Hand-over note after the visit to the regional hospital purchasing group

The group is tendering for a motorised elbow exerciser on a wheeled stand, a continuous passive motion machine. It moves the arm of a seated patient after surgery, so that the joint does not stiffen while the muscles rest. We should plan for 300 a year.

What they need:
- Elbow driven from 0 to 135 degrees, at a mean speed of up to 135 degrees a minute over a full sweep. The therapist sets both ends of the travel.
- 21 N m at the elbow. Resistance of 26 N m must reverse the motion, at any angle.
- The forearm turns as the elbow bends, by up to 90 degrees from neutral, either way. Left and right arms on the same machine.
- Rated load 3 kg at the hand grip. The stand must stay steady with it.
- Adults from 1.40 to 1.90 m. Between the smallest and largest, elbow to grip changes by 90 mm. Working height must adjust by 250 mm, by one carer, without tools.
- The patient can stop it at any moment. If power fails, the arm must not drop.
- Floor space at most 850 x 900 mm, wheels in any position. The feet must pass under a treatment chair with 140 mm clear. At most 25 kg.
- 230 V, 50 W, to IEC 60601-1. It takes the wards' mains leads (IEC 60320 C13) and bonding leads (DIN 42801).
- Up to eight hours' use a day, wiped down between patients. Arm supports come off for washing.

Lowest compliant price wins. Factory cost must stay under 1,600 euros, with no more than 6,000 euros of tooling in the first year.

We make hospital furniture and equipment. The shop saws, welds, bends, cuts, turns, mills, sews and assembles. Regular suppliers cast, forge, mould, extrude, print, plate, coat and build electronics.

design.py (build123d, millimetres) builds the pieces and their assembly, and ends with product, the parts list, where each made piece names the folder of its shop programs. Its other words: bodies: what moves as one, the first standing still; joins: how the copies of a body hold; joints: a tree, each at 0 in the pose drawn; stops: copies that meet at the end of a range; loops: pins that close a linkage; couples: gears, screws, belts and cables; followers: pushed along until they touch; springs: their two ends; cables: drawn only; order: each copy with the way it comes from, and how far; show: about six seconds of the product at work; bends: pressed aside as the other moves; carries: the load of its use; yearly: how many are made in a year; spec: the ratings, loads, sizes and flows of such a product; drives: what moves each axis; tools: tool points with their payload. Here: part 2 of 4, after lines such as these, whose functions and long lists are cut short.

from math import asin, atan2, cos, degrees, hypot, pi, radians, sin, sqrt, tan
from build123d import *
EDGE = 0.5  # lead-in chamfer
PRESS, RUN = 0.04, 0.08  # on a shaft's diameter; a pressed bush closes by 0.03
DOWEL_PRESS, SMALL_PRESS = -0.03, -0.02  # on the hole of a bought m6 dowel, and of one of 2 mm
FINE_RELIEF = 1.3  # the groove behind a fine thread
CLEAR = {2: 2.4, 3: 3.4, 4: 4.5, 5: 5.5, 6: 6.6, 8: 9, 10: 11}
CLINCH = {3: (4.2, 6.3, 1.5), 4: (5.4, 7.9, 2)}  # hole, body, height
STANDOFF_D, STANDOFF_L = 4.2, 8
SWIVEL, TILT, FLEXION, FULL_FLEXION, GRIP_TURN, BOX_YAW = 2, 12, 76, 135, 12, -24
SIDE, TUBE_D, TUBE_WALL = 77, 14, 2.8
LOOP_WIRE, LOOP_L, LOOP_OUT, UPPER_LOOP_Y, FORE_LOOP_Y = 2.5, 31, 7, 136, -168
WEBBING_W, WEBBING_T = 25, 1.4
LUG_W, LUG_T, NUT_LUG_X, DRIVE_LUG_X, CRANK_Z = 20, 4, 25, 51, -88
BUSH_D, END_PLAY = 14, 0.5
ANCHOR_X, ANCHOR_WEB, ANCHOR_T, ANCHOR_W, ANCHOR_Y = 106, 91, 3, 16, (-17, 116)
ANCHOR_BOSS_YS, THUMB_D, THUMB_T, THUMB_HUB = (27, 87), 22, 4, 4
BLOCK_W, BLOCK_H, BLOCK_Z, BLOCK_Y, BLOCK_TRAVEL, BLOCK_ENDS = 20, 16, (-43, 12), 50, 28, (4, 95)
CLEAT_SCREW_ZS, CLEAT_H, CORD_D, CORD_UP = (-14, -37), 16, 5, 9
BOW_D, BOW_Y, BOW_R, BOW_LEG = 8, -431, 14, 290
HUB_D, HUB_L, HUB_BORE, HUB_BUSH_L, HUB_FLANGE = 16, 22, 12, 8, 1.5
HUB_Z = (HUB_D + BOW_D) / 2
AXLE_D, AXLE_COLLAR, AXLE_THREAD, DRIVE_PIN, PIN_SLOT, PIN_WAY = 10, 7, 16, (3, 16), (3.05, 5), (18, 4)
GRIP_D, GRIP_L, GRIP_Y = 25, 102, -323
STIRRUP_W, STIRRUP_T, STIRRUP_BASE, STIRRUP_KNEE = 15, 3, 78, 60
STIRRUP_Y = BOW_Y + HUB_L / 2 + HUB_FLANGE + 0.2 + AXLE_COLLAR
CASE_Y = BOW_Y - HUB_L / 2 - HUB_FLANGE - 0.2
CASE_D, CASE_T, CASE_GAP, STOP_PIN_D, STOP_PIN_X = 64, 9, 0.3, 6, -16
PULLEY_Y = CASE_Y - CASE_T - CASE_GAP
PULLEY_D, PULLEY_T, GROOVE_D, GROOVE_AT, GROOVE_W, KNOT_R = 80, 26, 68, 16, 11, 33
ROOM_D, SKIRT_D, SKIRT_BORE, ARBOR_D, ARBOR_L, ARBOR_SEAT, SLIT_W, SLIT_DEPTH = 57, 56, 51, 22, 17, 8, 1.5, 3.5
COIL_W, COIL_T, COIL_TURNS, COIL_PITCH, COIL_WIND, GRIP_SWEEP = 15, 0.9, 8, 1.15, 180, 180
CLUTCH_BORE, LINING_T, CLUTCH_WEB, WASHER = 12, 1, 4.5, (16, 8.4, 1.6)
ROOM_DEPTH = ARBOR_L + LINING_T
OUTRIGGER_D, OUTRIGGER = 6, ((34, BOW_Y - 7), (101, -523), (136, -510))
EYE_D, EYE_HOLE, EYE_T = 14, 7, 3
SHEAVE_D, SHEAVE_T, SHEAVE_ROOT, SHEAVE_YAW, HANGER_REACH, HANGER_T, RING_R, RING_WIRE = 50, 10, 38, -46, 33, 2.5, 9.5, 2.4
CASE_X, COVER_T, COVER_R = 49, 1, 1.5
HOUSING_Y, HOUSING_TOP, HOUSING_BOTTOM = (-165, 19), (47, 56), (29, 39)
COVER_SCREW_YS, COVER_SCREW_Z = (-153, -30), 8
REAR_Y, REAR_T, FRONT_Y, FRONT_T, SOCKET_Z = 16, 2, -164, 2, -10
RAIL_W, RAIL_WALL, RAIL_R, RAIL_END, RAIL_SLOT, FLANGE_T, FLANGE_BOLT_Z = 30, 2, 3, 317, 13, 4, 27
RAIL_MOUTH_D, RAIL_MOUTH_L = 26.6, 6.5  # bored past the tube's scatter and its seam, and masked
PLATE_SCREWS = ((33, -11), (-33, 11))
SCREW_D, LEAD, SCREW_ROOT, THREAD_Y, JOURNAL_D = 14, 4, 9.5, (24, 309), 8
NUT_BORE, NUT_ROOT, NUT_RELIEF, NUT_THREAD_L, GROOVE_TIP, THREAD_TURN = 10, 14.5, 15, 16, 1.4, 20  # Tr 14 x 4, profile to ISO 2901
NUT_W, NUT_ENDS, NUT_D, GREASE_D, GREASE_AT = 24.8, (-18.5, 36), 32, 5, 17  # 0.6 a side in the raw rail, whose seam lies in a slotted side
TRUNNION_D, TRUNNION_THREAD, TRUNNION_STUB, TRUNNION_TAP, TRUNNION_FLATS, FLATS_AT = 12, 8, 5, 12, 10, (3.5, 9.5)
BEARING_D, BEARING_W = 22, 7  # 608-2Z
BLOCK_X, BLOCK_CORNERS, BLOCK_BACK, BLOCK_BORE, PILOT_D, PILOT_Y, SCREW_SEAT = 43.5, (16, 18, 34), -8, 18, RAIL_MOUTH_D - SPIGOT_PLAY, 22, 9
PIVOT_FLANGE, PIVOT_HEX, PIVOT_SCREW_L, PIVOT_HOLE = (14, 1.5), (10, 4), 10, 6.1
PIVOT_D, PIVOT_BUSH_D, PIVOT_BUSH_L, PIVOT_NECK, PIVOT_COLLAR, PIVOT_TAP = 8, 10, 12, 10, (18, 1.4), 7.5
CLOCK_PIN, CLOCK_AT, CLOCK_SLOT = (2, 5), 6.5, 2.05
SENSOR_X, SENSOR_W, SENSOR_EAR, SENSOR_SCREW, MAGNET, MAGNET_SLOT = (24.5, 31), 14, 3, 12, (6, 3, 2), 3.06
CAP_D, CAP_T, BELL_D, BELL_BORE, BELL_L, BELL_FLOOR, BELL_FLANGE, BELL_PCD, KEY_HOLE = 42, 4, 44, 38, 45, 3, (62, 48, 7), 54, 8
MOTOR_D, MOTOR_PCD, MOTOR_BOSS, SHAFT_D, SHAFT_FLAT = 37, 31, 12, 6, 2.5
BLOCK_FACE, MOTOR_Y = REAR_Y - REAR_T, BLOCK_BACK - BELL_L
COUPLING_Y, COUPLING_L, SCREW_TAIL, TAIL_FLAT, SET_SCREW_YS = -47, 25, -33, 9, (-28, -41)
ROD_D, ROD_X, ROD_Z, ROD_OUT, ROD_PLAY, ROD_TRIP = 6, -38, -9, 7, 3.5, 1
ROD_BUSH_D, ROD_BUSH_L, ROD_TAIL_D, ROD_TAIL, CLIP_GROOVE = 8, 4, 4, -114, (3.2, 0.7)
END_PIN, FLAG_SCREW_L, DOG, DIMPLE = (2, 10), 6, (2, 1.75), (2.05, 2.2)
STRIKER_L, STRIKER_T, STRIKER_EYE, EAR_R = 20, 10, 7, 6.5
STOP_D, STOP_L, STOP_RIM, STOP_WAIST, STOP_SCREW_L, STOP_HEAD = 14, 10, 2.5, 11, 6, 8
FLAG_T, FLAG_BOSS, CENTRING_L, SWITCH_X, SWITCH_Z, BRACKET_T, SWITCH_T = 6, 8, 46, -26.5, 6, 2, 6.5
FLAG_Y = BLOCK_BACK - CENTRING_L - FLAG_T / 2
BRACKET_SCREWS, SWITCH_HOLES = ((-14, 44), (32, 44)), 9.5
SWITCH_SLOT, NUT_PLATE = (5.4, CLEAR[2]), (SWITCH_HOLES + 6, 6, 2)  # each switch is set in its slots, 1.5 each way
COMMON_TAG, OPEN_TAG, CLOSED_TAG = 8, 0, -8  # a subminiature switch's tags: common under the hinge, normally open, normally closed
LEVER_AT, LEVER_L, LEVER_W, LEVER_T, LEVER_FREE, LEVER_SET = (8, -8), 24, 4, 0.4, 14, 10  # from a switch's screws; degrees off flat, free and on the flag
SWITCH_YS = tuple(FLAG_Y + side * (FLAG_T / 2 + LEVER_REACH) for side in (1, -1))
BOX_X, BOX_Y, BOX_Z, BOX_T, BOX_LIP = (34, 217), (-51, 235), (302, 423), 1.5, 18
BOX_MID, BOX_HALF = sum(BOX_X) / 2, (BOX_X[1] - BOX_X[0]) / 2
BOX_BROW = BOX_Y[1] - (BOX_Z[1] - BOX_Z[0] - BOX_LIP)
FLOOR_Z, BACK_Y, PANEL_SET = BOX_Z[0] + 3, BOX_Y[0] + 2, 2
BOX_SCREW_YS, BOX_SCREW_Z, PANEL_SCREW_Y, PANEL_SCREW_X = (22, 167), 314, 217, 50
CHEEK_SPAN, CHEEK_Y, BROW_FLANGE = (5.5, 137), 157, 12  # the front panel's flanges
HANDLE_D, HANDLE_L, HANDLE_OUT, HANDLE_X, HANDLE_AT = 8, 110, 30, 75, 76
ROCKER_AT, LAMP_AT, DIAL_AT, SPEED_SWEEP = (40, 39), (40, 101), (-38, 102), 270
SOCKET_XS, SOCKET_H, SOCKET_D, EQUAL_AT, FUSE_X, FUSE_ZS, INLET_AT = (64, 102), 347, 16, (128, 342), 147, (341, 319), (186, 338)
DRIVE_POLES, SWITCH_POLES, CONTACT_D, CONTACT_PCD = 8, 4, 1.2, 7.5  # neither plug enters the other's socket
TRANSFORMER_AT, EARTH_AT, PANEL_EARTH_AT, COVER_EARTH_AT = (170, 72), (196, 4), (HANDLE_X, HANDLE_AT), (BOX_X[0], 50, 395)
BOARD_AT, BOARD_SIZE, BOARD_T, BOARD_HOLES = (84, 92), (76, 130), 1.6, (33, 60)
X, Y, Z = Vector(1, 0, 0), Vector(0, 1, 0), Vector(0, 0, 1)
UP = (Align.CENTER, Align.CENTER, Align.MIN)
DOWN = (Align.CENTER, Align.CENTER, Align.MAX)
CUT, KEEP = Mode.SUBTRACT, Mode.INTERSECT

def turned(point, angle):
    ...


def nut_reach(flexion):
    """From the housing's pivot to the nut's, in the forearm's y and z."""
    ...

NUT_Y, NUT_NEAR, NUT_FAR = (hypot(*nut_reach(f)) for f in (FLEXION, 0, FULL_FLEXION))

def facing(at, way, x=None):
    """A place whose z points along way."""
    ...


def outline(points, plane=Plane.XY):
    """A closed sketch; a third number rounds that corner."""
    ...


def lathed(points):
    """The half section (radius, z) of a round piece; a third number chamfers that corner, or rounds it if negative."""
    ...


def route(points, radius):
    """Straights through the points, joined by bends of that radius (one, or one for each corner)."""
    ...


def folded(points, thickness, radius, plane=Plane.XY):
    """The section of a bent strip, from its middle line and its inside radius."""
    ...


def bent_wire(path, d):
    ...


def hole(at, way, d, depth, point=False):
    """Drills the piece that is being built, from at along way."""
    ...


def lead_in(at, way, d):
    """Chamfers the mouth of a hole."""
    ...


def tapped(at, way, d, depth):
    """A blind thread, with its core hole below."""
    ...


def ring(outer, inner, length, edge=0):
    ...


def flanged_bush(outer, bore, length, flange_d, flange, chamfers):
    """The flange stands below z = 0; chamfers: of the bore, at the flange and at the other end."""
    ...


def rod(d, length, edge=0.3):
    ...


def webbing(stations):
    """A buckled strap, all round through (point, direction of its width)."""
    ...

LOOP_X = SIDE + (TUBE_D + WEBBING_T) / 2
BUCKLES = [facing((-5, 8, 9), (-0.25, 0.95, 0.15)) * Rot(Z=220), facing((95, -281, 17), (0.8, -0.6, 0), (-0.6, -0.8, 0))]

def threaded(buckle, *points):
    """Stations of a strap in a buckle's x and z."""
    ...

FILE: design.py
def make_forearm_strap():
    y = FORE_LOOP_Y
    side = [((48, y + 12, -46), (0, 1, 0)), ((76, y + 4, -22), (0, 1, 0)), ((LOOP_X - 0.8, y, -7), (0, 1, 0)), ((LOOP_X, y, 0), (0, 1, 0)), ((88, y - 1, 8), (0, 1, 0)), ((99, y - 8, 17), (0.3, 1, 0.1)), ((111, y - 34, 17), (0.7, 0.3, -0.6)), ((108, y - 68, 17), (0.15, 0, -1))]
    return webbing([*threaded(BUCKLES[1], (0, 4.8), (-6.5, 1), (-11, -6)), *side[::-1], ((0, y + 14, -57), Y), *[[(-a, b, c) for a, b, c in station] for station in side],
                    ((-88, -277, 18), -Z), ((-35, -290, 16), (0, 0.2, -1)), ((30, -290, 16), (0, 0.3, -1)), ((70, -287, 18), -Z), *threaded(BUCKLES[1], (9, -6), (6.3, 1))])


def make_buckle():
    with BuildPart() as part:
        with BuildSketch():
            RectangleRounded(36, 36, 9)
            with Locations((7, 0), (-7, 0)):
                RectangleRounded(7, WEBBING_W + 2, 2, mode=CUT)
        extrude(amount=2.5, both=True)
        fillet(part.faces().sort_by(Axis.Z)[-1].outer_wire().edges(), 2)
    return part.part


# ---------------------------------------------------------------- cord anchor


ANCHOR_ROD_L = ANCHOR_Y[1] - ANCHOR_Y[0] - 2 * ANCHOR_T
ANCHOR_SCREWS = [*[((ANCHOR_WEB + ANCHOR_T, y, 0), X) for y in ANCHOR_BOSS_YS], ((ANCHOR_X, ANCHOR_Y[0], 0), -Y), ((ANCHOR_X, ANCHOR_Y[1], 0), Y)]


def make_anchor_bracket():
    x, ends = ANCHOR_WEB + ANCHOR_T / 2, (ANCHOR_Y[0] + ANCHOR_T / 2, ANCHOR_Y[1] - ANCHOR_T / 2)
    tip = ANCHOR_X + ANCHOR_W / 2
    with BuildPart() as part:
        extrude(folded([(tip, ends[0]), (x, ends[0]), (x, ends[1]), (tip, ends[1])], ANCHOR_T, 3), amount=ANCHOR_W / 2, both=True)
        fillet(part.edges().filter_by(Axis.Y).group_by(Axis.X)[-1], ANCHOR_W / 2 - 0.5)
        for at, out in ANCHOR_SCREWS:
            hole(at, -out, CLEAR[4], ANCHOR_T)
            with Locations(facing(at, -out)):
                Cone(4.5, 0, 4.5, align=UP, mode=CUT)
    return part.part


def make_anchor_rod():
    """M8 from end to end."""
    with BuildPart() as part:
        add(rod(8, ANCHOR_ROD_L, 0.8))
        tapped((0, 0, 0), Z, 4, 7)
        tapped((0, 0, ANCHOR_ROD_L), -Z, 4, 7)
    return part.part


def make_thumb_nut():
    with BuildPart() as part:
        revolve(lathed([(4, 0), (THUMB_D / 2, 0, EDGE), (THUMB_D / 2, THUMB_T, EDGE), (6.5, THUMB_T), (6.5, THUMB_T + THUMB_HUB, EDGE), (4, THUMB_T + THUMB_HUB)]), Axis.Z)
    return part.part


def make_anchor_block():
    """Slides on the rod, along y; its back runs on the bracket, so that it can't turn."""
    back = ANCHOR_WEB + ANCHOR_T + 0.4 - ANCHOR_X
    with BuildPart() as part:
        with Locations((back + BLOCK_W / 2, 0, sum(BLOCK_Z) / 2)):
            Box(BLOCK_W, BLOCK_H, BLOCK_Z[1] - BLOCK_Z[0])
        hole((0, -BLOCK_H / 2, 0), Y, 8.2, BLOCK_H)
        for z in CLEAT_SCREW_ZS:
            tapped((back + BLOCK_W, 0, z), -X, 3, 8)
    return part.part


CLEAT_X = ANCHOR_WEB + ANCHOR_T + 0.4 + BLOCK_W


def make_cleat():
    with BuildPart() as part:
        extrude(outline([(0, BLOCK_Z[1]), (CLEAT_H, BLOCK_Z[1] - 1, 6), (CLEAT_H, -30, 5), (3, -33), (3, BLOCK_Z[0] + 1), (0, BLOCK_Z[0] + 1)], Plane.XZ), amount=7.5, both=True)
        chamfer([e for e in part.edges().filter_by(Axis.Z) if e.center().X > CLEAT_H - 0.1], 1.5)
        hole((CORD_UP, 0, BLOCK_Z[1]), -Z, CORD_D + 2, 20)
        with BuildSketch(Plane.YZ.offset(3)):
            with Locations((0, -22)):
                SlotOverall(44, 6.5, rotation=90)
        extrude(amount=CLEAT_H, mode=CUT)
        for z in CLEAT_SCREW_ZS:
            hole((0, 0, z), X, CLEAR[3], 3)
    return part.part


# ---------------------------------------------------------------- hand piece

BOW_PATH = route([(-SIDE, BOW_LEG), (-SIDE, 0), (SIDE, 0), (SIDE, BOW_LEG)], BOW_R)
OUTRIGGER_PATH = route([(OUTRIGGER[0][0] - 6, OUTRIGGER[0][1]), (OUTRIGGER[0][0] + 12, OUTRIGGER[0][1]), *OUTRIGGER[1:]], 10)


def make_bow():
    return bent_wire(BOW_PATH, BOW_D)


def make_outrigger():
    return bent_wire(OUTRIGGER_PATH, OUTRIGGER_D)


def make_eye():
    return ring(EYE_D, EYE_HOLE, EYE_T, 0.8)


def make_hub():
    with BuildPart() as part:
        revolve(lathed([(HUB_BORE / 2, 0, 0.3), (HUB_D / 2, 0, 0.3), (HUB_D / 2, HUB_L, 0.3), (HUB_BORE / 2, HUB_L, 0.3)]), Axis.Z)
    return part.part


def make_hub_bush():
    return flanged_bush(HUB_BORE, AXLE_D, HUB_BUSH_L, HUB_D, HUB_FLANGE, (0.3, 0))


STOP_PIN_Y, STOP_PIN_Z = BOW_Y + 9, (BOW_D + STOP_PIN_D) / 2


def make_stop_pin():
    """It keeps the spring case from turning."""
    return rod(STOP_PIN_D, STOP_PIN_Y - CASE_Y + CASE_T - 1, EDGE)


def make_stirrup():
    """The grip's fork; its base stands on y = 0."""
    x, tip = (GRIP_L + STIRRUP_T) / 2, GRIP_Y - STIRRUP_Y + STIRRUP_W / 2
    half = [(STIRRUP_BASE / 2, STIRRUP_T / 2), (x, STIRRUP_KNEE), (x, tip)]
    with BuildPart() as part:
        extrude(folded([(-a, b) for a, b in half[::-1]] + half, STIRRUP_T, STIRRUP_T), amount=STIRRUP_W / 2, both=True)
        fillet(part.edges().filter_by(Axis.X).group_by(Axis.Y)[-1], STIRRUP_W / 2 - 0.5)
        hole((-GRIP_L, GRIP_Y - STIRRUP_Y, 0), X, CLEAR[5], 2 * GRIP_L)
        hole((0, 0, 0), Y, 8.2, STIRRUP_T)
    return part.part


def make_grip():
    with BuildPart() as part:
        revolve(lathed([(0, 0), (GRIP_D / 2, 0, 2), (GRIP_D / 2, GRIP_L, 2), (0, GRIP_L)]), Axis.Z)
        tapped((0, 0, 0), Z, 5, 16)
        tapped((0, 0, GRIP_L), -Z, 5, 16)
    return part.part


AXLE_SEAT = STIRRUP_Y - PULLEY_Y + ARBOR_SEAT
AXLE_L, DRIVE_PIN_AT = STIRRUP_Y - PULLEY_Y + PULLEY_T + 11.5, STIRRUP_Y - PULLEY_Y + 3


def make_grip_axle():
    r = (AXLE_D - RUN) / 2
    with BuildPart() as part:
        revolve(lathed([(0, -STIRRUP_T), (4, -STIRRUP_T, 0.3), (4, 0), (7, 0), (7, AXLE_COLLAR, EDGE), (r, AXLE_COLLAR), (r, AXLE_SEAT, 0.3), (4, AXLE_SEAT), (4, AXLE_L, 0.8), (0, AXLE_L)]), Axis.Z)
        hole((-AXLE_D, 0, DRIVE_PIN_AT), X, DRIVE_PIN[0] + DOWEL_PRESS, 2 * AXLE_D)
    return part.part


CASE_PIN_AT = (STOP_PIN_X, STOP_PIN_Z - HUB_Z)
CASE_SLOT, CASE_SLOT_TURN = (STOP_PIN_D + 1.5, STOP_PIN_D + 0.1), degrees(atan2(*CASE_PIN_AT[::-1]))  # radial, for the welded pin's tolerance
GRIP_RATIO = GRIP_SWEEP / FULL_FLEXION
SKIRT_TOP, COIL_Z = CASE_T + CASE_GAP + ARBOR_L, (ARBOR_L - COIL_W) / 2
CASE_PROFILE = [(AXLE_D / 2 + 0.1, 0), (CASE_D / 2, 0, -3), (CASE_D / 2, CASE_T), (SKIRT_D / 2, CASE_T), (SKIRT_D / 2, SKIRT_TOP, EDGE), (SKIRT_BORE / 2, SKIRT_TOP, EDGE), (SKIRT_BORE / 2, CASE_T), (AXLE_D / 2 + 0.1, CASE_T)]


def make_spring_case():
    """It goes on over the axle's drive pin. Its skirt reaches into the pulley, and has a slit for the spring's outer end."""
    with BuildPart() as part:
        revolve(lathed(CASE_PROFILE), Axis.Z)
        with BuildSketch():
            with Locations(CASE_PIN_AT):
                SlotOverall(*CASE_SLOT, rotation=CASE_SLOT_TURN)
            SlotOverall(*PIN_WAY, rotation=-GRIP_TURN)
        extrude(amount=CASE_T, mode=CUT)
        with BuildSketch(Plane.YZ):
            with Locations((0, SKIRT_TOP)):
                SlotOverall(2 * ARBOR_L, SLIT_W, rotation=90)
        extrude(amount=-SKIRT_D, mode=CUT)
    return part.part


ARBOR_TOP = ROOM_DEPTH + CLUTCH_WEB - EDGE
ARBOR_PROFILE = [(AXLE_D / 2, 0, 0.3), (ARBOR_D / 2, 0, EDGE), (ARBOR_D / 2, ARBOR_L), (CLUTCH_BORE / 2 - RUN, ARBOR_L), (CLUTCH_BORE / 2 - RUN, ARBOR_TOP, EDGE), (4.1, ARBOR_TOP), (4.1, ARBOR_SEAT), (AXLE_D / 2, ARBOR_SEAT)]


def make_spring_arbor():
    """On the axle's shoulder and drive pin. It takes the spring's inner end in a slit, and carries the pulley and its friction lining"""
    with BuildPart() as part:
        revolve(lathed(ARBOR_PROFILE), Axis.Z)
        Box(2 * ARBOR_D, *PIN_SLOT, align=UP, mode=CUT)
        with Locations((0, ARBOR_D / 2, 0)):
            Box(SLIT_W, 2 * SLIT_DEPTH, ARBOR_L, align=UP, mode=CUT)
    return part.part


# The pulley drives the grip by a friction clutch. Two disc springs press it on the lining with 680 N, and the nut is set so that it slips at 2.6 N m, which is 71 N in the cord:
# a forearm that resists, or a cord that is cleated short, lets it slip, well under the 120 N that would bend the outrigger. No stop lies in its way.
GROOVE_ZS, WASHER_Z = (GROOVE_AT - GROOVE_W / 2, GROOVE_AT + GROOVE_W / 2), ROOM_DEPTH + CLUTCH_WEB
DISC_Z, WELL_D = WASHER_Z + WASHER[2], WASHER[0] + 0.5
PULLEY_PROFILE = [(ROOM_D / 2, 0, EDGE), (PULLEY_D / 2, 0, -4), (PULLEY_D / 2, GROOVE_ZS[0]), (GROOVE_D / 2, GROOVE_ZS[0]), (GROOVE_D / 2, GROOVE_ZS[1]), (PULLEY_D / 2, GROOVE_ZS[1]), (PULLEY_D / 2, PULLEY_T, -2),
                  (WELL_D / 2, PULLEY_T), (WELL_D / 2, WASHER_Z), (CLUTCH_BORE / 2, WASHER_Z), (CLUTCH_BORE / 2, ROOM_DEPTH), (ROOM_D / 2, ROOM_DEPTH)]


def make_large_pulley():
    """The cord is wound round it either way: one for the left arm, the other for the right."""
    with BuildPart() as part:
        revolve(lathed(PULLEY_PROFILE), Axis.Z)
        hole((0, KNOT_R, PULLEY_T), -Z, CORD_D + 1, PULLEY_T - GROOVE_ZS[0] - 2.5, point=True)
    return part.part


COIL_WOUND = COIL_TURNS * 360 + COIL_WIND + 90 - GRIP_TURN
COIL_RADII = ((ARBOR_D + COIL_T) / 2 + 0.05, (SKIRT_BORE - COIL_T) / 2 - 0.05)


def make_return_spring():
    """An open spiral, which winds and unwinds alike. At rest it holds the grip upright, in neutral. Wound half a turn either way it draws the cord back with 0.63 N m,
    and after a whole turn with 1.25 N m (620 MPa); it packs after 1.3 turns or more, and the clutch then slips"""
    steps, packed = COIL_WOUND // 30, COIL_PITCH * COIL_WOUND / 360
    middle = [(COIL_RADII[0] + packed * f + (COIL_RADII[1] - COIL_RADII[0] - packed) * f**4, 180 + COIL_WOUND * (1 - f)) for f in (k / steps for k in range(steps + 1))]
    with BuildPart() as part:
        with BuildSketch():
            with BuildLine():
                faces = [Spline([turned((r + side * COIL_T / 2, 0), a) for r, a in middle]) for side in (1, -1)]
                for end in (0, 1):
                    Line(faces[0] @ end, faces[1] @ end)
            make_face()
            for (r, a), reach in ((middle[0], 0.5 - SLIT_DEPTH), (middle[-1], (SKIRT_D - SKIRT_BORE) / 2)):
                with Locations(Rot(Z=a) * Pos(r + reach / 2, 0)):
                    Rectangle(abs(reach) + COIL_T - 0.1, COIL_T)
        extrude(amount=COIL_W)
    return part.part


def make_sheave():
    r, w = SHEAVE_D / 2, SHEAVE_T / 2
    side = [(3, w), (7, w), (7.5, w - 1), (r, w - 1, EDGE), (r, 2.5), (SHEAVE_ROOT / 2, 2.5)]
    with BuildPart() as part:
        revolve(lathed(side + [(p[0], -p[1], *p[2:]) for p in side[::-1]]), Axis.Z)
    return part.part


HANGER_Z = -SHEAVE_T / 2 - 0.2


def make_sheave_hanger():
    z, x = HANGER_Z - HANGER_T / 2, HANGER_REACH - HANGER_T / 2
    with BuildPart() as part:
        extrude(folded([(-6, z), (x, z), (x, 7)], HANGER_T, 2.5, Plane.XZ), amount=6, both=True)
        fillet(part.edges().filter_by(Axis.Z).group_by(Axis.X)[0] + part.edges().filter_by(Axis.X).group_by(Axis.Z)[-1], 4)
        hole((0, 0, HANGER_Z), -Z, 4.1, HANGER_T)
        hole((HANGER_REACH, 0, 1), -X, 4, HANGER_T)
    return part.part


def make_sheave_axle():
    top = SHEAVE_T / 2 + 0.2
    with BuildPart() as part:
        revolve(lathed([(0, HANGER_Z - 9), (2, HANGER_Z - 9, 0.5), (2, HANGER_Z), (3 - RUN, HANGER_Z), (3 - RUN, top), (5, top), (5, top + 2.5, 1), (0, top + 2.5)]), Axis.Z)
    return part.part


def make_eye_bolt():
    with BuildPart() as part:
        revolve(lathed([(0, -6), (2, -6, 0.4), (2, 0), (3.5, 0), (3.5, 1.5), (1.2, 3.5), (0, 3.5)]), Axis.Z)
        with Locations(Pos(0, 0, 7.5) * Rot(Y=90)):
            Torus(4.5, 1.25)
    return part.part


RING_X = HANGER_REACH + 7.5 + 4.5 - 1.25 - RING_WIRE / 2 + RING_R - 0.02
EYE_X = RING_X + RING_R + EYE_HOLE / 2 - RING_WIRE / 2 - 0.4


def make_link_ring():
    with BuildPart() as part:
        Torus(RING_R, RING_WIRE / 2)
    return part.part


# ---------------------------------------------------------------- screw drive

INSIDE_X = CASE_X - COVER_T


def drive_cover(heights):
    """A tapered channel that stands on the seam, z = 0."""
    slope = Vector(0, HOUSING_Y[1] - HOUSING_Y[0], heights[1] - heights[0])
    x, plane = CASE_X - COVER_T / 2, Plane((0, sum(HOUSING_Y) / 2, sum(heights) / 2), x_dir=X, z_dir=-slope)
    with BuildPart() as part:
        extrude(folded([(-x, -70), (-x, -COVER_T / 2), (x, -COVER_T / 2), (x, -70)], COVER_T, COVER_R, plane), amount=slope.length, both=True)
        with Locations((0, sum(HOUSING_Y) / 2, 0.15)):
            Box(4 * CASE_X, slope.Y, 70, align=UP, mode=KEEP)
        hole((-CASE_X, 0, 0), X, PIVOT_NECK + 0.5, 2 * CASE_X)
        for y in COVER_SCREW_YS:
            hole((-CASE_X, y, COVER_SCREW_Z), X, CLEAR[4], 2 * CASE_X)
    return part.part


def make_top_cover():
    return drive_cover(HOUSING_TOP)


def make_bottom_cover():
    return drive_cover(HOUSING_BOTTOM)


def bulkhead(face, thickness, reach, end):
    """The plan and the side outline of an end plate with two ears."""
    way, x = 1 if reach > face else -1, INSIDE_X - thickness / 2
    top, bottom = HOUSING_TOP[end] - 2.6, 2.6 - HOUSING_BOTTOM[end]
    plan = folded([(-x, reach), (-x, face + way * thickness / 2), (x, face + way * thickness / 2), (x, reach)], thickness, 2)
    side = outline([(face, top), (face + way * 10, top), (reach, 15), (reach, -15), (face + way * 10, bottom), (face, bottom)], Plane.YZ)
    return plan, side


def make_rear_plate():
    plan, side = bulkhead(REAR_Y, REAR_T, COVER_SCREW_YS[1] - 8, 1)
    with BuildPart() as part:
        extrude(plan, amount=70, both=True)
        extrude(side, amount=CASE_X, both=True, mode=KEEP)
        hole((-CASE_X, 0, 0), X, PIVOT_NECK + 0.5, 2 * CASE_X)
        for z in (COVER_SCREW_Z, -COVER_SCREW_Z):
            hole((-CASE_X, COVER_SCREW_YS[1], z), X, CLINCH[4][0], 2 * CASE_X)
        for x, z, d in ((0, 0, PILOT_D + 0.4), (0, FLANGE_BOLT_Z, CLEAR[6]), (0, -FLANGE_BOLT_Z, CLEAR[6]), (ROD_X, ROD_Z, ROD_D + 1), *((x, z, CLEAR[3]) for x, z in BRACKET_SCREWS + PLATE_SCREWS)):
            hole((x, REAR_Y, z), -Y, d, REAR_T)
    return part.part


def make_front_plate():
    plan, side = bulkhead(FRONT_Y, FRONT_T, COVER_SCREW_YS[0] + 8, 0)
    with BuildPart() as part:
        extrude(plan, amount=70, both=True)
        extrude(side, amount=CASE_X, both=True, mode=KEEP)
        for z in (COVER_SCREW_Z, -COVER_SCREW_Z):
            hole((-CASE_X, COVER_SCREW_YS[0], z), X, CLINCH[4][0], 2 * CASE_X)
        hole((0, FRONT_Y, SOCKET_Z), Y, SOCKET_D + 0.2, FRONT_T)
    return part.part


RAIL_SLOT_Y = (REAR_Y + FLANGE_T + 5, RAIL_END - 4)

def make_rail():
    """Along z, in the drive's y; it ends short of the flange's machined face."""
    with BuildPart() as part:
        with BuildSketch(Plane.XY.offset(REAR_Y + EDGE)):
            RectangleRounded(RAIL_W, RAIL_W, RAIL_R)
            RectangleRounded(RAIL_W - 2 * RAIL_WALL, RAIL_W - 2 * RAIL_WALL, RAIL_R - RAIL_WALL, mode=CUT)
        extrude(amount=RAIL_END - REAR_Y - EDGE)
        hole((0, 0, REAR_Y + EDGE), Z, RAIL_MOUTH_D, RAIL_MOUTH_L)
        with BuildSketch(Plane.YZ):
            with Locations((0, sum(RAIL_SLOT_Y) / 2)):
                RectangleRounded(RAIL_SLOT, RAIL_SLOT_Y[1] - RAIL_SLOT_Y[0], 3)
        extrude(amount=RAIL_W, both=True, mode=CUT)
    return part.part


SCALE_W, SCALE_T, SCALE_Y = 22, 0.5, (NUT_NEAR - 8, NUT_FAR + 8)
SCALE_TICKS = [[(side * x, hypot(*nut_reach(a)) - side * (STRIKER_T / 2 - ROD_TRIP)) for x in (SCALE_W / 2 - 2, 2 if a % 15 == 0 else 6)] for side in (1, -1) for a in range(0, FULL_FLEXION + 1, 5)]


def make_rail_scale():
    """A tick for every five degrees of the elbow: one row for the inner face of each limit stop."""
    with BuildPart() as part:
        with BuildSketch():
            with Locations((0, sum(SCALE_Y) / 2)):
                RectangleRounded(SCALE_W, SCALE_Y[1] - SCALE_Y[0], 3)
        extrude(amount=SCALE_T)
        with BuildSketch(Plane.XY.offset(SCALE_T)):
            for tick in SCALE_TICKS:
                SlotArc(Edge.make_line(*tick), 0.3)
        extrude(amount=-0.3, mode=CUT)
    return part.part


def make_rail_flange():
    with BuildPart() as part:
        with BuildSketch():
            RectangleRounded(42, 2 * FLANGE_BOLT_Z + 18, 3)
            RectangleRounded(RAIL_W + 0.2, RAIL_W + 0.2, RAIL_R, mode=CUT)
            with Locations((0, FLANGE_BOLT_Z), (0, -FLANGE_BOLT_Z)):
                Circle(CLEAR[6] / 2, mode=CUT)
        extrude(amount=FLANGE_T)
    return part.part


def make_rail_end():
    """x and y are the drive's x and z."""
    h, x, z = RAIL_W / 2, ROD_X - EAR_R, ROD_Z - EAR_R
    with BuildPart() as part:
        extrude(outline([(h, z, RAIL_R), (h, h, RAIL_R), (-h, h, 3), (x, ROD_Z + EAR_R + 1, EAR_R), (x, z, EAR_R)]), amount=FLANGE_T)
        hole((0, 0, 0), Z, 12, FLANGE_T)
        hole((ROD_X, ROD_Z, 0), Z, ROD_BUSH_D, FLANGE_T)
    return part.part


def make_end_bush():
    with BuildPart() as part:
        revolve(lathed([(JOURNAL_D / 2, 0, EDGE), (6 + PRESS / 2, 0, 0.3), (6 + PRESS / 2, 8, 0.3), (JOURNAL_D / 2, 8)]), Axis.Z)
    return part.part


SCREW_TIP, LOCK_Y = RAIL_END + FLANGE_T, -21.5
SCREW_PROFILE = [(0, SCREW_TAIL), (SHAFT_D / 2 - 0.01, SCREW_TAIL, EDGE), (SHAFT_D / 2 - 0.01, LOCK_Y), (JOURNAL_D / 2, LOCK_Y, 0.8), (JOURNAL_D / 2, SCREW_SEAT), (6, SCREW_SEAT), (6, SCREW_SEAT + 3),
                 (SCREW_ROOT / 2 - 0.1, SCREW_SEAT + 3), (SCREW_ROOT / 2 - 0.1, THREAD_Y[0] - 1), (6, THREAD_Y[0] - 1), (SCREW_D / 2, THREAD_Y[0]), (SCREW_D / 2, THREAD_Y[1]), (JOURNAL_D / 2 - RUN / 2, THREAD_Y[1] + 2.5),
                 (JOURNAL_D / 2 - RUN / 2, SCREW_TIP, EDGE), (0, SCREW_TIP)]


def thread_turn(root, open_to):
    """One turn of the groove of a Tr 14 x 4 thread."""
    flank = GROOVE_TIP / 2 + abs(open_to - root) * tan(radians(15))
    groove = outline([(root, -GROOVE_TIP / 2), (open_to, -flank), (open_to, flank), (root, GROOVE_TIP / 2)], Plane.XZ)
    return sweep(groove, Edge.make_helix(LEAD, LEAD, SCREW_D / 2), is_frenet=True).rotate(Axis.Z, THREAD_TURN)


def make_lead_screw():
    """Along z in the drive's y."""
    turn = thread_turn(SCREW_ROOT / 2, SCREW_D / 2 + 0.3)
    with BuildPart() as part:
        revolve(lathed(SCREW_PROFILE), Axis.Z)
        with Locations((0, -SHAFT_FLAT - 1, SCREW_TAIL)):
            Box(SHAFT_D, 2, TAIL_FLAT, align=UP, mode=CUT)
        with Locations([(0, 0, z) for z in range(THREAD_Y[0] - LEAD, THREAD_Y[1] + 1, LEAD)]):
            add(turn, mode=CUT)
    return part.part


NUT_PROFILE = [(NUT_BORE / 2, NUT_ENDS[1] - NUT_THREAD_L), (NUT_RELIEF / 2, NUT_ENDS[1] - NUT_THREAD_L), (NUT_RELIEF / 2, NUT_ENDS[0]), (NUT_D / 2, NUT_ENDS[0], 1), (NUT_D / 2, NUT_ENDS[1], 1), (NUT_BORE / 2, NUT_ENDS[1])]


def make_drive_nut():
    """z = 0 lies on the trunnions, and z points to the housing. Its ends are the drive's dead stops."""
    turn = thread_turn(NUT_ROOT / 2, NUT_BORE / 2 - 0.3)
    with BuildPart() as part:
        revolve(lathed(NUT_PROFILE), Axis.Z)
        with Locations([(0, 0, z) for z in range(NUT_ENDS[1] - NUT_THREAD_L - LEAD, NUT_ENDS[1] + LEAD, LEAD)]):
            add(turn, mode=CUT)
        Box(NUT_W, NUT_W, 4 * NUT_ENDS[1], mode=KEEP)
        hole((-NUT_W, 0, 0), X, TRUNNION_THREAD, 2 * NUT_W)
        hole((NUT_W / 2, 0, GREASE_AT), -X, GREASE_D, NUT_W / 2)
    return part.part


STRIKER_X = NUT_LUG_X + LUG_T + END_PLAY
TRUNNION_L = STRIKER_X - NUT_W / 2


def make_trunnion():
    """Screwed into the nut through the lug's bush, M8 x 0.75, and pulled down on its shoulder by the flats."""
    r, stub = (TRUNNION_D - RUN) / 2, TRUNNION_THREAD / 2
    with BuildPart() as part:
        revolve(lathed([(0, -TRUNNION_STUB), (stub, -TRUNNION_STUB, EDGE), (stub, -FINE_RELIEF), (stub - 0.5, -FINE_RELIEF), (stub - 0.5, 0), (r, 0), (r, TRUNNION_L, 0.3), (0, TRUNNION_L)]), Axis.Z)
        with Locations([(side * (TRUNNION_FLATS / 2 + 1), 0, FLATS_AT[0]) for side in (1, -1)]):
            Box(2, TRUNNION_D, FLATS_AT[1] - FLATS_AT[0], align=UP, mode=CUT)
        tapped((0, 0, TRUNNION_L), -Z, 6, TRUNNION_TAP)
    return part.part


PIVOT_X = DRIVE_LUG_X + LUG_T
PIVOT_SHOULDER, PIVOT_TIP, CLOCK_ROOT = BLOCK_X + 0.3 - DRIVE_LUG_X, BLOCK_X - PIVOT_BUSH_L - DRIVE_LUG_X, CLOCK_AT - 0.2


def stub_blank():
    r, collar, back = (PIVOT_D - RUN / 2) / 2, PIVOT_COLLAR[0] / 2, -PIVOT_COLLAR[1]
    with BuildPart() as part:
        revolve(lathed([(0, PIVOT_TIP), (r, PIVOT_TIP, EDGE), (r, PIVOT_SHOULDER), (PIVOT_NECK / 2, PIVOT_SHOULDER), (PIVOT_NECK / 2, back), (collar, back), (collar, 0, EDGE), (0, 0)]), Axis.Z)
        tapped((0, 0, 0), -Z, 6, PIVOT_TAP)
    return part.part


def make_pivot_stub():
    """Screwed against the inside of a drive lug, at z = 0; its journal runs in the bearing block. The slot in its collar takes the lug's dowel, and the slot in its tip
    the sensor's magnet, which so can only stand in line with the lug"""
    with BuildPart() as part:
        add(stub_blank())
        with BuildSketch():
            with Locations((PIVOT_COLLAR[0] / 2, 0)):
                SlotCenterToCenter(PIVOT_COLLAR[0] - 2 * CLOCK_ROOT, CLOCK_SLOT)
        extrude(amount=-PIVOT_COLLAR[1], mode=CUT)
        with Locations((0, 0, PIVOT_TIP)):
            Box(2 * PIVOT_D, MAGNET_SLOT, MAGNET[2], align=UP, mode=CUT)
    return part.part


def make_magnet():
    with BuildPart() as part:
        Box(*MAGNET, align=UP)
    return part.part


def make_pivot_screw():
    """A hexagon flange screw, M6."""
    with BuildPart() as part:
        revolve(lathed([(0, -PIVOT_SCREW_L), (3, -PIVOT_SCREW_L, 0.6), (3, 0), (PIVOT_FLANGE[0] / 2, 0), (PIVOT_FLANGE[0] / 2, PIVOT_FLANGE[1] + PIVOT_HEX[1]), (0, PIVOT_FLANGE[1] + PIVOT_HEX[1])]), Axis.Z)
        with BuildSketch(Plane.XY.offset(PIVOT_FLANGE[1])):
            Circle(PIVOT_FLANGE[0])
            RegularPolygon(PIVOT_HEX[0] / 2, 6, major_radius=False, mode=CUT)
        extrude(amount=PIVOT_HEX[1], mode=CUT)
    return part.part


BELL_HOLES = [turned((BELL_PCD / 2, 0), a) for a in (45, 135, 225, 315)]
MOTOR_HOLES = [turned((MOTOR_PCD / 2, 0), a) for a in (0, 90, 180, 270)]
BLOCK_HALF = [(BLOCK_X, -BLOCK_CORNERS[1]), (BLOCK_X, BLOCK_CORNERS[1]), (BLOCK_CORNERS[0], BLOCK_CORNERS[2]), (-BLOCK_CORNERS[0], BLOCK_CORNERS[2])]
BLOCK_OUTLINE = BLOCK_HALF + [(-x, -y) for x, y in BLOCK_HALF]
SENSOR_AT, SENSOR_T, SENSOR_NOSE = sum(SENSOR_X) / 2, SENSOR_X[1] - SENSOR_X[0], SENSOR_W / 2 - BLOCK_BACK
SENSOR_POCKET = (SENSOR_T + 0.2, SENSOR_W + 0.2, 2)
PIVOT_SEAT_L, ROD_HOLE, BELL_TAP, SMALL_TAP = PIVOT_BUSH_L + 2, ROD_D + 0.4, 11, 7


def make_bearing_block():
    """z is the drive's y, and y its -z. It leads the thrust from the bearings straight to the pivots; its pilot centres the rail and is the dead stop at full extension"""
    with BuildPart() as part:
        extrude(outline(BLOCK_OUTLINE, Plane.XY.offset(BLOCK_BACK)), amount=BLOCK_FACE - BLOCK_BACK)
        revolve(lathed([(0, BLOCK_FACE), (PILOT_D / 2, BLOCK_FACE), (PILOT_D / 2, PILOT_Y, EDGE), (0, PILOT_Y)]), Axis.Z)
        hole((0, 0, BLOCK_BACK), Z, BLOCK_BORE, PILOT_Y - BLOCK_BACK)
        hole((0, 0, BLOCK_BACK), Z, BEARING_D, SCREW_SEAT - BLOCK_BACK)
        lead_in((0, 0, BLOCK_BACK), Z, BEARING_D)
        for side in (1, -1):
            hole((0, side * FLANGE_BOLT_Z, BLOCK_BACK), Z, 6, BLOCK_FACE - BLOCK_BACK)
            hole((side * BLOCK_X, 0, 0), -X * side, PIVOT_BUSH_D, PIVOT_SEAT_L, point=True)
            lead_in((side * BLOCK_X, 0, 0), -X * side, PIVOT_BUSH_D)
        hole((ROD_X, -ROD_Z, BLOCK_BACK), Z, ROD_HOLE, BLOCK_FACE - BLOCK_BACK)
        hole((ROD_X, -ROD_Z, BLOCK_FACE), -Z, ROD_BUSH_D, ROD_BUSH_L)
        with BuildSketch(Plane.XY.offset(BLOCK_BACK)):
            with Locations((SENSOR_AT, 0)):
                RectangleRounded(*SENSOR_POCKET)
        extrude(amount=SENSOR_NOSE + EDGE, mode=CUT)
        tapped((SENSOR_AT, -SENSOR_SCREW, BLOCK_BACK), Z, 3, SMALL_TAP)
        for x, y in BELL_HOLES:
            tapped((x, y, BLOCK_BACK), Z, 4, BELL_TAP)
        for x, z in PLATE_SCREWS:
            tapped((x, -z, BLOCK_FACE), -Z, 3, SMALL_TAP)
    return part.part


def make_angle_sensor():
    """Its nose lies in the block's pocket, on the pivot's axis, and its ear on z = 0"""
    with BuildPart() as part:
        with BuildSketch():
            RectangleRounded(SENSOR_T, SENSOR_W, 2)
        extrude(amount=SENSOR_NOSE)
        with BuildSketch():
            with Locations((0, (SENSOR_W / 2 - SENSOR_SCREW - 4) / 2)):
                RectangleRounded(SENSOR_T, SENSOR_W / 2 + SENSOR_SCREW + 4, 2)
            with Locations((0, -SENSOR_SCREW)):
                Circle(CLEAR[3] / 2, mode=CUT)
        extrude(amount=-SENSOR_EAR)
    return part.part


def make_thrust_spacer():
    return ring(12, JOURNAL_D + 0.1, 5, 0.3)


def make_bearing_cap():
    """Its spigot holds the outer rings, and its rim centres the motor bell"""
    spigot, length = (BEARING_D - RUN / 2) / 2, SCREW_SEAT - 2 * BEARING_W - BLOCK_BACK
    with BuildPart() as part:
        revolve(lathed([(BLOCK_BORE / 2, -CAP_T), ((CAP_D - RUN / 2) / 2, -CAP_T, EDGE), ((CAP_D - RUN / 2) / 2, 0), (spigot, 0), (spigot, length, EDGE), (BLOCK_BORE / 2, length)]), Axis.Z)
    return part.part


BELL_PROFILE = [(MOTOR_BOSS / 2 + 0.015, -BELL_L, EDGE), (BELL_D / 2, -BELL_L, EDGE), (BELL_D / 2, -BELL_FLANGE[2]), (BELL_FLANGE[0] / 2, -BELL_FLANGE[2]), (BELL_FLANGE[0] / 2, 0, EDGE),
                (CAP_D / 2, 0, EDGE), (CAP_D / 2, -CAP_T), (BELL_BORE / 2, -CAP_T), (BELL_BORE / 2, BELL_FLOOR - BELL_L), (MOTOR_BOSS / 2 + 0.015, BELL_FLOOR - BELL_L)]


def make_motor_bell():
    """z = 0 lies on the block; the floor takes the gearhead's boss, and a key reaches the coupling through the wall"""
    with BuildPart() as part:
        revolve(lathed(BELL_PROFILE), Axis.Z)
        Box(BELL_FLANGE[1], BELL_FLANGE[1], BELL_L, align=DOWN, mode=KEEP)
        for x, y in BELL_HOLES:
            hole((x, y, 0), -Z, CLEAR[4], BELL_FLANGE[2])
        for x, y in MOTOR_HOLES:
            hole((x, y, -BELL_L), Z, CLEAR[3], BELL_FLOOR)
        for y in SET_SCREW_YS:
            hole((0, BELL_D / 2, y - BLOCK_BACK), -Y, KEY_HOLE, BELL_D / 2)
    return part.part


def make_gearmotor():
    with BuildPart() as part:
        revolve(lathed([(0, -86), (5, -86), (5, -84), (17, -84, 1), (17, -27), (MOTOR_D / 2, -27), (MOTOR_D / 2, 0, EDGE), (MOTOR_BOSS / 2, 0), (MOTOR_BOSS / 2, 4), (SHAFT_D / 2 + 0.02, 4), (SHAFT_D / 2 + 0.02, -8), (0, -8)]), Axis.Z)
        with Locations((12, 0, -84), (-12, 0, -84)):
            Box(0.6, 3, 5, align=DOWN)
        for x, y in MOTOR_HOLES:
            hole((x, y, 0), -Z, 3, 7)
    return part.part


def make_motor_shaft():
    with BuildPart() as part:
        revolve(lathed([(0, -8), (SHAFT_D / 2 - 0.01, -8), (SHAFT_D / 2 - 0.01, 17, 0.4), (0, 17)]), Axis.Z)
        with Locations((0, -SHAFT_FLAT - 1, 7)):
            Box(SHAFT_D, 2, 12, align=UP, mode=CUT)
    return part.part


def make_coupling():
    with BuildPart() as part:
        add(ring(20, SHAFT_D, COUPLING_L, EDGE))
        with Locations((0, 0, COUPLING_L / 2 - 3.5), (0, 0, COUPLING_L / 2 + 3)):
            add(ring(22, 18, 0.5), mode=CUT)
        for y in SET_SCREW_YS:
            hole((0, -10, y - COUPLING_Y), Y, 4, 10)
    return part.part


def make_striker():
    """On the trunnion's end (z), with an eye round the limit rod; y is the drive's z."""
    with BuildPart() as part:
        with Locations((0, ROD_Z / 2, 0)):
            Box(STRIKER_T, STRIKER_T + 2 - ROD_Z, STRIKER_L, align=UP)
        hole((0, 0, 0), Z, 6.2, STRIKER_L)
        hole((-STRIKER_T / 2, ROD_Z, -ROD_X - STRIKER_X), X, STRIKER_EYE, STRIKER_T)
    return part.part


TAB_Y = FLAG_Y - FLAG_T / 2 - CENTRING_L
CLIP_Y = TAB_Y - BRACKET_T - ROD_PLAY
# At each end of the range the striker meets a limit stop; a millimetre further, the rod's flag opens a switch in the motor's lead, and the rod has 2.5 more in hand.
# The stops stand at their widest, against the end pins, so that no stop, set or slipped, lets the nut reach a dead stop: those lie 3 past each end of the range.
STOP_YS = [round(y + s * (STRIKER_T + STOP_L) / 2 + s * 0.05, 1) for y, s in ((NUT_NEAR, -1), (NUT_FAR, 1))]
END_PIN_YS = [y + s * (STOP_L + END_PIN[0]) / 2 for y, s in zip(STOP_YS, (-1, 1))]
ROD_PROFILE = [(0, ROD_TAIL), (ROD_TAIL_D / 2, ROD_TAIL, EDGE), (ROD_TAIL_D / 2, CLIP_Y - CLIP_GROOVE[1]), (CLIP_GROOVE[0] / 2, CLIP_Y - CLIP_GROOVE[1]), (CLIP_GROOVE[0] / 2, CLIP_Y), (ROD_TAIL_D / 2, CLIP_Y),
               (ROD_TAIL_D / 2, TAB_Y + ROD_PLAY), (ROD_D / 2, TAB_Y + ROD_PLAY, 0.3), (ROD_D / 2, SCREW_TIP + ROD_OUT, EDGE), (0, SCREW_TIP + ROD_OUT)]


def make_limit_rod():
    """Along z in the drive's y. Its shoulder and a clip, one each side of the bracket's tab, stop it before a lever lies flat. A dimple places the flag, and two cross pins end the stops' way."""
    with BuildPart() as part:
        revolve(lathed(ROD_PROFILE), Axis.Z)
        hole((0, ROD_D / 2, FLAG_Y), -Y, *DIMPLE, point=True)
        for y in END_PIN_YS:
            hole((0, ROD_D / 2, y), -Y, END_PIN[0] + SMALL_PRESS, ROD_D)
    return part.part


def make_limit_stop():
    """A spool that slides on the rod, and is locked by a thumb screw in its waist."""
    bore, end, rim = ROD_D / 2 + 0.05, STOP_L / 2, STOP_L / 2 - STOP_RIM
    with BuildPart() as part:
        revolve(lathed([(bore, -end), (STOP_D / 2, -end, 0.4), (STOP_D / 2, -rim), (STOP_WAIST / 2, -rim), (STOP_WAIST / 2, rim), (STOP_D / 2, rim), (STOP_D / 2, end, 0.4), (bore, end, 0.3)]), Axis.Z)
        hole((0, 0, 0), -X, 3, STOP_D)
    return part.part


def make_stop_screw():
    with BuildPart() as part:
        revolve(lathed([(0, -STOP_SCREW_L), (1.5, -STOP_SCREW_L, 0.4), (1.5, 0), (STOP_HEAD / 2, 0, 0.3), (STOP_HEAD / 2, 3, 0.3), (0, 3)]), Axis.Z)
    return part.part


def make_flag():
    """On the limit rod, between the two switches' levers; its long edge runs along their bracket"""
    edge, tip = SWITCH_X - ROD_X - 0.3, ROD_Z - SWITCH_Z - 4
    with BuildPart() as part:
        extrude(outline([(-5.5, -6, 3), (5, tip, 2), (edge, tip), (edge, FLAG_BOSS), (-5.5, FLAG_BOSS, 2)]), amount=FLAG_T / 2, both=True)
        hole((0, 0, -FLAG_T), Z, ROD_D + 0.1, 2 * FLAG_T)
        hole((0, 0, 0), Y, 3, FLAG_BOSS)
    return part.part


SWITCH_SCREWS = [(y, SWITCH_Z + side * SWITCH_HOLES / 2) for y in SWITCH_YS for side in (1, -1)]


def make_switch_bracket():
    """In the drive's place; it reaches from the rear plate over the bearing block"""
    x, back, tab, front = SWITCH_X + BRACKET_T / 2, BLOCK_FACE - BRACKET_T / 2, TAB_Y - BRACKET_T / 2, BLOCK_BACK - 2
    top, shelf, low = BRACKET_SCREWS[0][1] + 6, BRACKET_SCREWS[0][1] - 7, ROD_Z - 10
    side = [(BLOCK_FACE, top), (front - 14, top), (TAB_Y + 22, SWITCH_Z + 12), (TAB_Y + 8, ROD_Z + 10), (TAB_Y - BRACKET_T, ROD_Z + 10), (TAB_Y - BRACKET_T, low), (front, low, 3), (front, shelf, 2), (BLOCK_FACE, shelf)]
    with BuildPart() as part:
        extrude(folded([(BRACKET_SCREWS[1][0] + 6, back), (x, back), (x, tab), (ROD_X - 6, tab)], BRACKET_T, BRACKET_T), amount=60, both=True)
        extrude(outline(side, Plane.YZ), amount=60, both=True, mode=KEEP)
        hole((ROD_X, TAB_Y, ROD_Z), -Y, ROD_TAIL_D + 0.8, BRACKET_T)
        for x, z in BRACKET_SCREWS:
            hole((x, BLOCK_FACE, z), -Y, CLINCH[3][0], BRACKET_T)
        with BuildSketch(Plane.YZ.offset(SWITCH_X)):
            with Locations(SWITCH_SCREWS):
                SlotOverall(*SWITCH_SLOT)
        extrude(amount=BRACKET_T, mode=CUT)
    return part.part


def make_switch_nut_plate():
    """Behind the bracket's slots, tapped for a switch's two screws"""
    with BuildPart() as part:
        with BuildSketch():
            RectangleRounded(*NUT_PLATE[:2], 1)
            with GridLocations(SWITCH_HOLES, 0, 2, 1):
                Circle(1, mode=CUT)
        extrude(amount=NUT_PLATE[2])
    return part.part


def make_microswitch():
    """Its screws along z, its lever toward -y."""
    with BuildPart() as part:
        with Locations((0, -2, 0)):
            Box(20, 10, SWITCH_T, align=UP)
        with Locations([(x, 4.5, SWITCH_T / 2) for x in (CLOSED_TAG, OPEN_TAG, COMMON_TAG)]):
            Box(0.6, 3, 2.5)
        for side in (1, -1):
            hole((side * SWITCH_HOLES / 2, 0, 0), Z, 2.3, SWITCH_T)
        with Locations(LEVER_AT):
            Cylinder(1.5, SWITCH_T, align=UP)
        with Locations((LEVER_AT[0], LEVER_AT[1] - 1, SWITCH_T / 2)):
            Box(4, 4, LEVER_W + 0.1, mode=CUT)
        hole((*LEVER_AT, 0), Z, 1.05, SWITCH_T)
    return part.part


def make_switch_lever():
    """Its hinge is z."""
    with BuildPart() as part:
        Cylinder(0.5, SWITCH_T)
        with Locations((-LEVER_L / 2, 0, 0)):
            Box(LEVER_L, LEVER_T, LEVER_W)
    return part.part


# ---------------------------------------------------------------- electrical fittings


def contacts(poles):
    """Evenly round a circle, clear of the key; an eighth stands in the middle."""
    count = min(poles, 7)
    return [turned((0, CONTACT_PCD / 2), (k + 0.5) * 360 / count) for k in range(count)] + [(0, 0)] * (poles - count)


def make_socket(poles):
    """A 16 mm circular socket with a key; the panel's face is z = 0."""
    with BuildPart() as part:
        revolve(lathed([(0, -13), (6, -13), (6, -10), (SOCKET_D / 2, -10), (SOCKET_D / 2, 0), (9.5, 0), (9.5, 2), (7.5, 2), (7.5, 8), (6, 8), (6, 1), (0, 1)]), Axis.Z)
        with Locations((0, 6, 1)):
            Box(1.6, 1.6, 7, align=UP)
        with Locations([(x, y, 1) for x, y in contacts(poles)]):
            Cylinder(CONTACT_D / 2, 5, align=UP)
    return part.part


def panel_nut(thread, flats, height):
    with BuildPart() as part:
        with BuildSketch():
            RegularPolygon(flats / 2, 6, major_radius=False)
            Circle(thread / 2, mode=CUT)
        extrude(amount=height)
    return part.part


def make_plug(poles):
    with BuildPart() as part:
        revolve(lathed([(0, 1), (5.9, 1), (5.9, 8), (7.5, 8), (7.5, 3), (9.5, 3, EDGE), (9.5, 6.3), (8.8, 7), (9.5, 7.7), (9.5, 11, EDGE), (7.5, 11), (7.5, 14), (8.5, 14), (8.5, 24, 1), (0, 24)]), Axis.Z)
        with Locations((0, 6, 1)):
            Box(1.8, 1.8, 7, align=UP, mode=CUT)
        for x, y in contacts(poles):
            hole((x, y, 1), Z, CONTACT_D, 6)
    return part.part


def boot(section, cable):
    with BuildPart() as part:
        revolve(lathed([(cable / 2, 24), *section, (cable / 2, section[-1][1])]), Axis.Z)
    return part.part


def make_plug_boot():
    return boot([(8, 24), (8, 32), (5, 44)], 6.4)


def make_plug_sleeve():
    return boot([(8.5, 24), (8.5, 12), (12.5, 12, -1.5), (12.5, 40), (10, 58), (10.5, 80)], 6.4)


def make_inlet():
    """IEC 60320 C14, screws 40 apart."""
    with BuildPart() as part:
        extrude(outline([(-12, -11, 3), (12, -11, 3), (28, 0, 4), (12, 11, 3), (-12, 11, 3), (-28, 0, 4)]), amount=3)
        Box(27, 19, 16, align=DOWN)
        with Locations((0, 0, -13)):
            Box(24, 16, 16, align=UP, mode=CUT)
        with Locations((-7, -2, -24), (7, -2, -24), (0, 2, -24)):
            Box(2, 4, 23, align=UP)
        for side in (1, -1):
            hole((side * 20, 0, 0), Z, CLEAR[3], 3)
    return part.part


def make_fuse_holder():
    """For a 5 x 20 fuse."""
    with BuildPart() as part:
        revolve(lathed([(0, -30), (1.5, -30), (1.5, -25), (5, -25), (5, -10), (6, -10), (6, 0), (7.5, 0), (7.5, 3), (6, 3), (6, 8, 1), (0, 8)]), Axis.Z)
        with Locations((0, 0, 8)):
            Box(1.2, 9, 1.5, align=DOWN, mode=CUT)
    return part.part


def make_equipotential_pin():
    """DIN 42801."""
    with BuildPart() as part:
        revolve(lathed([(0, -12), (3, -12, EDGE), (3, 0), (5, 0), (5, 4), (3, 4), (3, 19, -1.5), (0, 19)]), Axis.Z)
    return part.part


ROCKER_HOLE = (22, 28)


def make_rocker_switch():
    with BuildPart() as part:
        Box(*ROCKER_HOLE, 20, align=DOWN)
        Box(ROCKER_HOLE[0] + 3, ROCKER_HOLE[1] + 4, 2.5, align=UP)
        with Locations((0, 0, -2)):
            Box(17, 22, 5, align=UP, mode=CUT)
        for side in (1, -1):
            end = ROCKER_HOLE[1] / 2
            with Locations((0, side * (end - 1.6), -1)):
                Box(ROCKER_HOLE[0], 1.6, 14, align=DOWN, mode=CUT)
            extrude(outline([(side * end, -BOX_T), (side * (end + 0.5), -BOX_T), (side * end, -7)], Plane.YZ), amount=6, both=True)
        with GridLocations(11, 14, 2, 2), Locations((0, 0, -20)):
            Box(6.3, 0.8, 8, align=DOWN)
    return part.part


def make_rocker():
    with BuildPart() as part:
        extrude(outline([(-11, -2), (11, -2), (11, 3), (0, 4), (-11, 7.5)], Plane.YZ), amount=8.5, both=True)
    return part.part


def make_lamp():
    with BuildPart() as part:
        revolve(lathed([(0, -18), (3.5, -18), (3.5, 0), (4.5, 0), (4.5, 1.5), (3, 1.5), (3, 4.5, -2.5), (0, 4.5)]), Axis.Z)
    return part.part


def make_potentiometer():
    """The panel's face is z = 0."""
    with BuildPart() as part:
        revolve(lathed([(0, -12), (11, -12), (11, -BOX_T), (5, -BOX_T), (5, 4), (3.03, 4), (3.03, -4), (0, -4)]), Axis.Z)
        with Locations([(x, 13, -9) for x in (-5, 0, 5)]):
            Box(2, 8, 0.6)
    return part.part


def make_pot_shaft():
    with BuildPart() as part:
        revolve(lathed([(0, -4), (3, -4), (3, 15, EDGE), (0, 15)]), Axis.Z)
    return part.part


def make_speed_knob():
    with BuildPart() as part:
        revolve(lathed([(0, 15), (3, 15), (3, 5), (8, 5), (8, 1), (10, 1), (9, 19, 1), (0, 19)]), Axis.Z)
        with Locations((0, -4.5, 19)):
            Box(0.8, 8, 0.5, align=DOWN, mode=CUT)
    return part.part


TRANSFORMER_H = 42


def make_transformer():
    """A toroid with a potted centre and its top washer"""
    with BuildPart() as part:
        revolve(lathed([(2.75, 0), (43, 0, -8), (43, TRANSFORMER_H, -8), (32, TRANSFORMER_H), (32, TRANSFORMER_H + 1.5), (2.75, TRANSFORMER_H + 1.5)]), Axis.Z)
    return part.part


def make_foot():
    with BuildPart() as part:
        Cone(6.7, 8, 10, align=DOWN)
    return part.part


HAND_SWITCH_L, HAND_SWITCH_D, HAND_SWITCH_BELLY, HAND_SWITCH_TAPER = 78, 30, 54, 5


def make_hand_switch():
    with BuildPart() as part:
        revolve(lathed([(0, 0), (5, 0), (HAND_SWITCH_D / 2 - 32 * tan(radians(HAND_SWITCH_TAPER)), HAND_SWITCH_BELLY - 32, -40), (HAND_SWITCH_D / 2, HAND_SWITCH_BELLY), (HAND_SWITCH_D / 2, HAND_SWITCH_L, -5), (5, HAND_SWITCH_L), (5, HAND_SWITCH_L - 6), (0, HAND_SWITCH_L - 6)]), Axis.Z)
    return part.part


# ---------------------------------------------------------------- control box

BOX_IN = BOX_HALF - BOX_T
SLOPE_TOP = (BOX_BROW - PANEL_SET * sqrt(2), BOX_Z[1])
PANEL = Plane((BOX_MID, *SLOPE_TOP), x_dir=X, z_dir=(0, 1, 1))  # its y runs down the slope
BOARD_POSTS = [(a * BOARD_HOLES[0], b * BOARD_HOLES[1]) for a in (1, -1) for b in (1, -1)]


def make_box_cover():
    x, z = BOX_HALF - BOX_T / 2, BOX_Z[1] - BOX_T / 2
    side = [(BOX_Y[0], BOX_Z[0], 1.5), (BOX_Y[1], BOX_Z[0], 1.5), (BOX_Y[1], BOX_Z[0] + BOX_LIP), (BOX_BROW + 4, BOX_Z[1] - 4), (BOX_BROW + 4, BOX_Z[1]), (BOX_Y[0], BOX_Z[1])]
    with BuildPart() as part:
        extrude(folded([(BOX_MID - x, BOX_Z[0]), (BOX_MID - x, z), (BOX_MID + x, z), (BOX_MID + x, BOX_Z[0])], BOX_T, 1.5, Plane.XZ), amount=BOX_Y[1], both=True)
        extrude(outline(side, Plane.YZ), amount=BOX_X[1], mode=KEEP)
        for y in BOX_SCREW_YS:
            hole((BOX_X[0], y, BOX_SCREW_Z), X, CLEAR[3], 2 * BOX_HALF)
        hole(COVER_EARTH_AT, X, 4, BOX_T)
    return part.part


def make_box_chassis():
    """Floor, rear panel and two side flanges."""
    x, z, front, flat = BOX_IN - BOX_T / 2, FLOOR_Z + BOX_T / 2, BOX_Y[1] - 8, BOX_IN - 2 * BOX_T
    flange, rear = (BACK_Y + 9, CHEEK_Y - 7), BACK_Y + BOX_T / 2
    with BuildPart() as part:
        extrude(folded([(rear, BOX_Z[1] - 2 * BOX_T), (rear, z), (BACK_Y + 7, z)], BOX_T, 1.5, Plane.YZ.offset(BOX_MID)), amount=BOX_IN - 0.3, both=True)
        with Locations((BOX_MID, (BACK_Y + 5 + front) / 2, z)):
            Box(2 * flat - 4, front - BACK_Y - 5, BOX_T)
        extrude(folded([(BOX_MID - x, BOX_SCREW_Z + 7), (BOX_MID - x, z), (BOX_MID + x, z), (BOX_MID + x, BOX_SCREW_Z + 7)], BOX_T, 1.5, Plane.XZ.offset(-flange[1])), amount=flange[1] - flange[0], dir=-Y)
        hole((BOX_X[0], BOX_SCREW_YS[0], BOX_SCREW_Z), X, CLINCH[3][0], 2 * BOX_HALF)
        floor = [(*TRANSFORMER_AT, CLEAR[5]), (*EARTH_AT, 4), *((BOX_MID + s * PANEL_SCREW_X, PANEL_SCREW_Y, CLINCH[4][0]) for s in (1, -1)), *((BOARD_AT[0] + a, BOARD_AT[1] + b, STANDOFF_D) for a, b in BOARD_POSTS)]
        for a, b, d in floor:
            hole((a, b, FLOOR_Z), Z, d, BOX_T)
        with BuildSketch(Plane.XZ.offset(-BACK_Y)):
            with Locations([(a, SOCKET_H) for a in SOCKET_XS]):
                Circle(SOCKET_D / 2 + 0.1)
            with Locations([(FUSE_X, b) for b in FUSE_ZS]):
                Circle(6.1)
            with Locations(EQUAL_AT):
                Circle(3.1)
            with Locations(INLET_AT):
                Rectangle(27.4, 19.4)
                with Locations((20, 0), (-20, 0)):
                    Circle(CLINCH[3][0] / 2)
        extrude(amount=-BOX_T, mode=CUT)
    return part.part


HANDLE_HOLES = [(a * HANDLE_X, HANDLE_AT + b * HANDLE_L / 2) for a in (1, -1) for b in (1, -1)]
SPEED_TICKS = [[tuple(a + b for a, b in zip(DIAL_AT, turned((0, -r), SPEED_SWEEP * (k / 9 - 0.5)))) for r in (13, 17)] for k in range(10)]
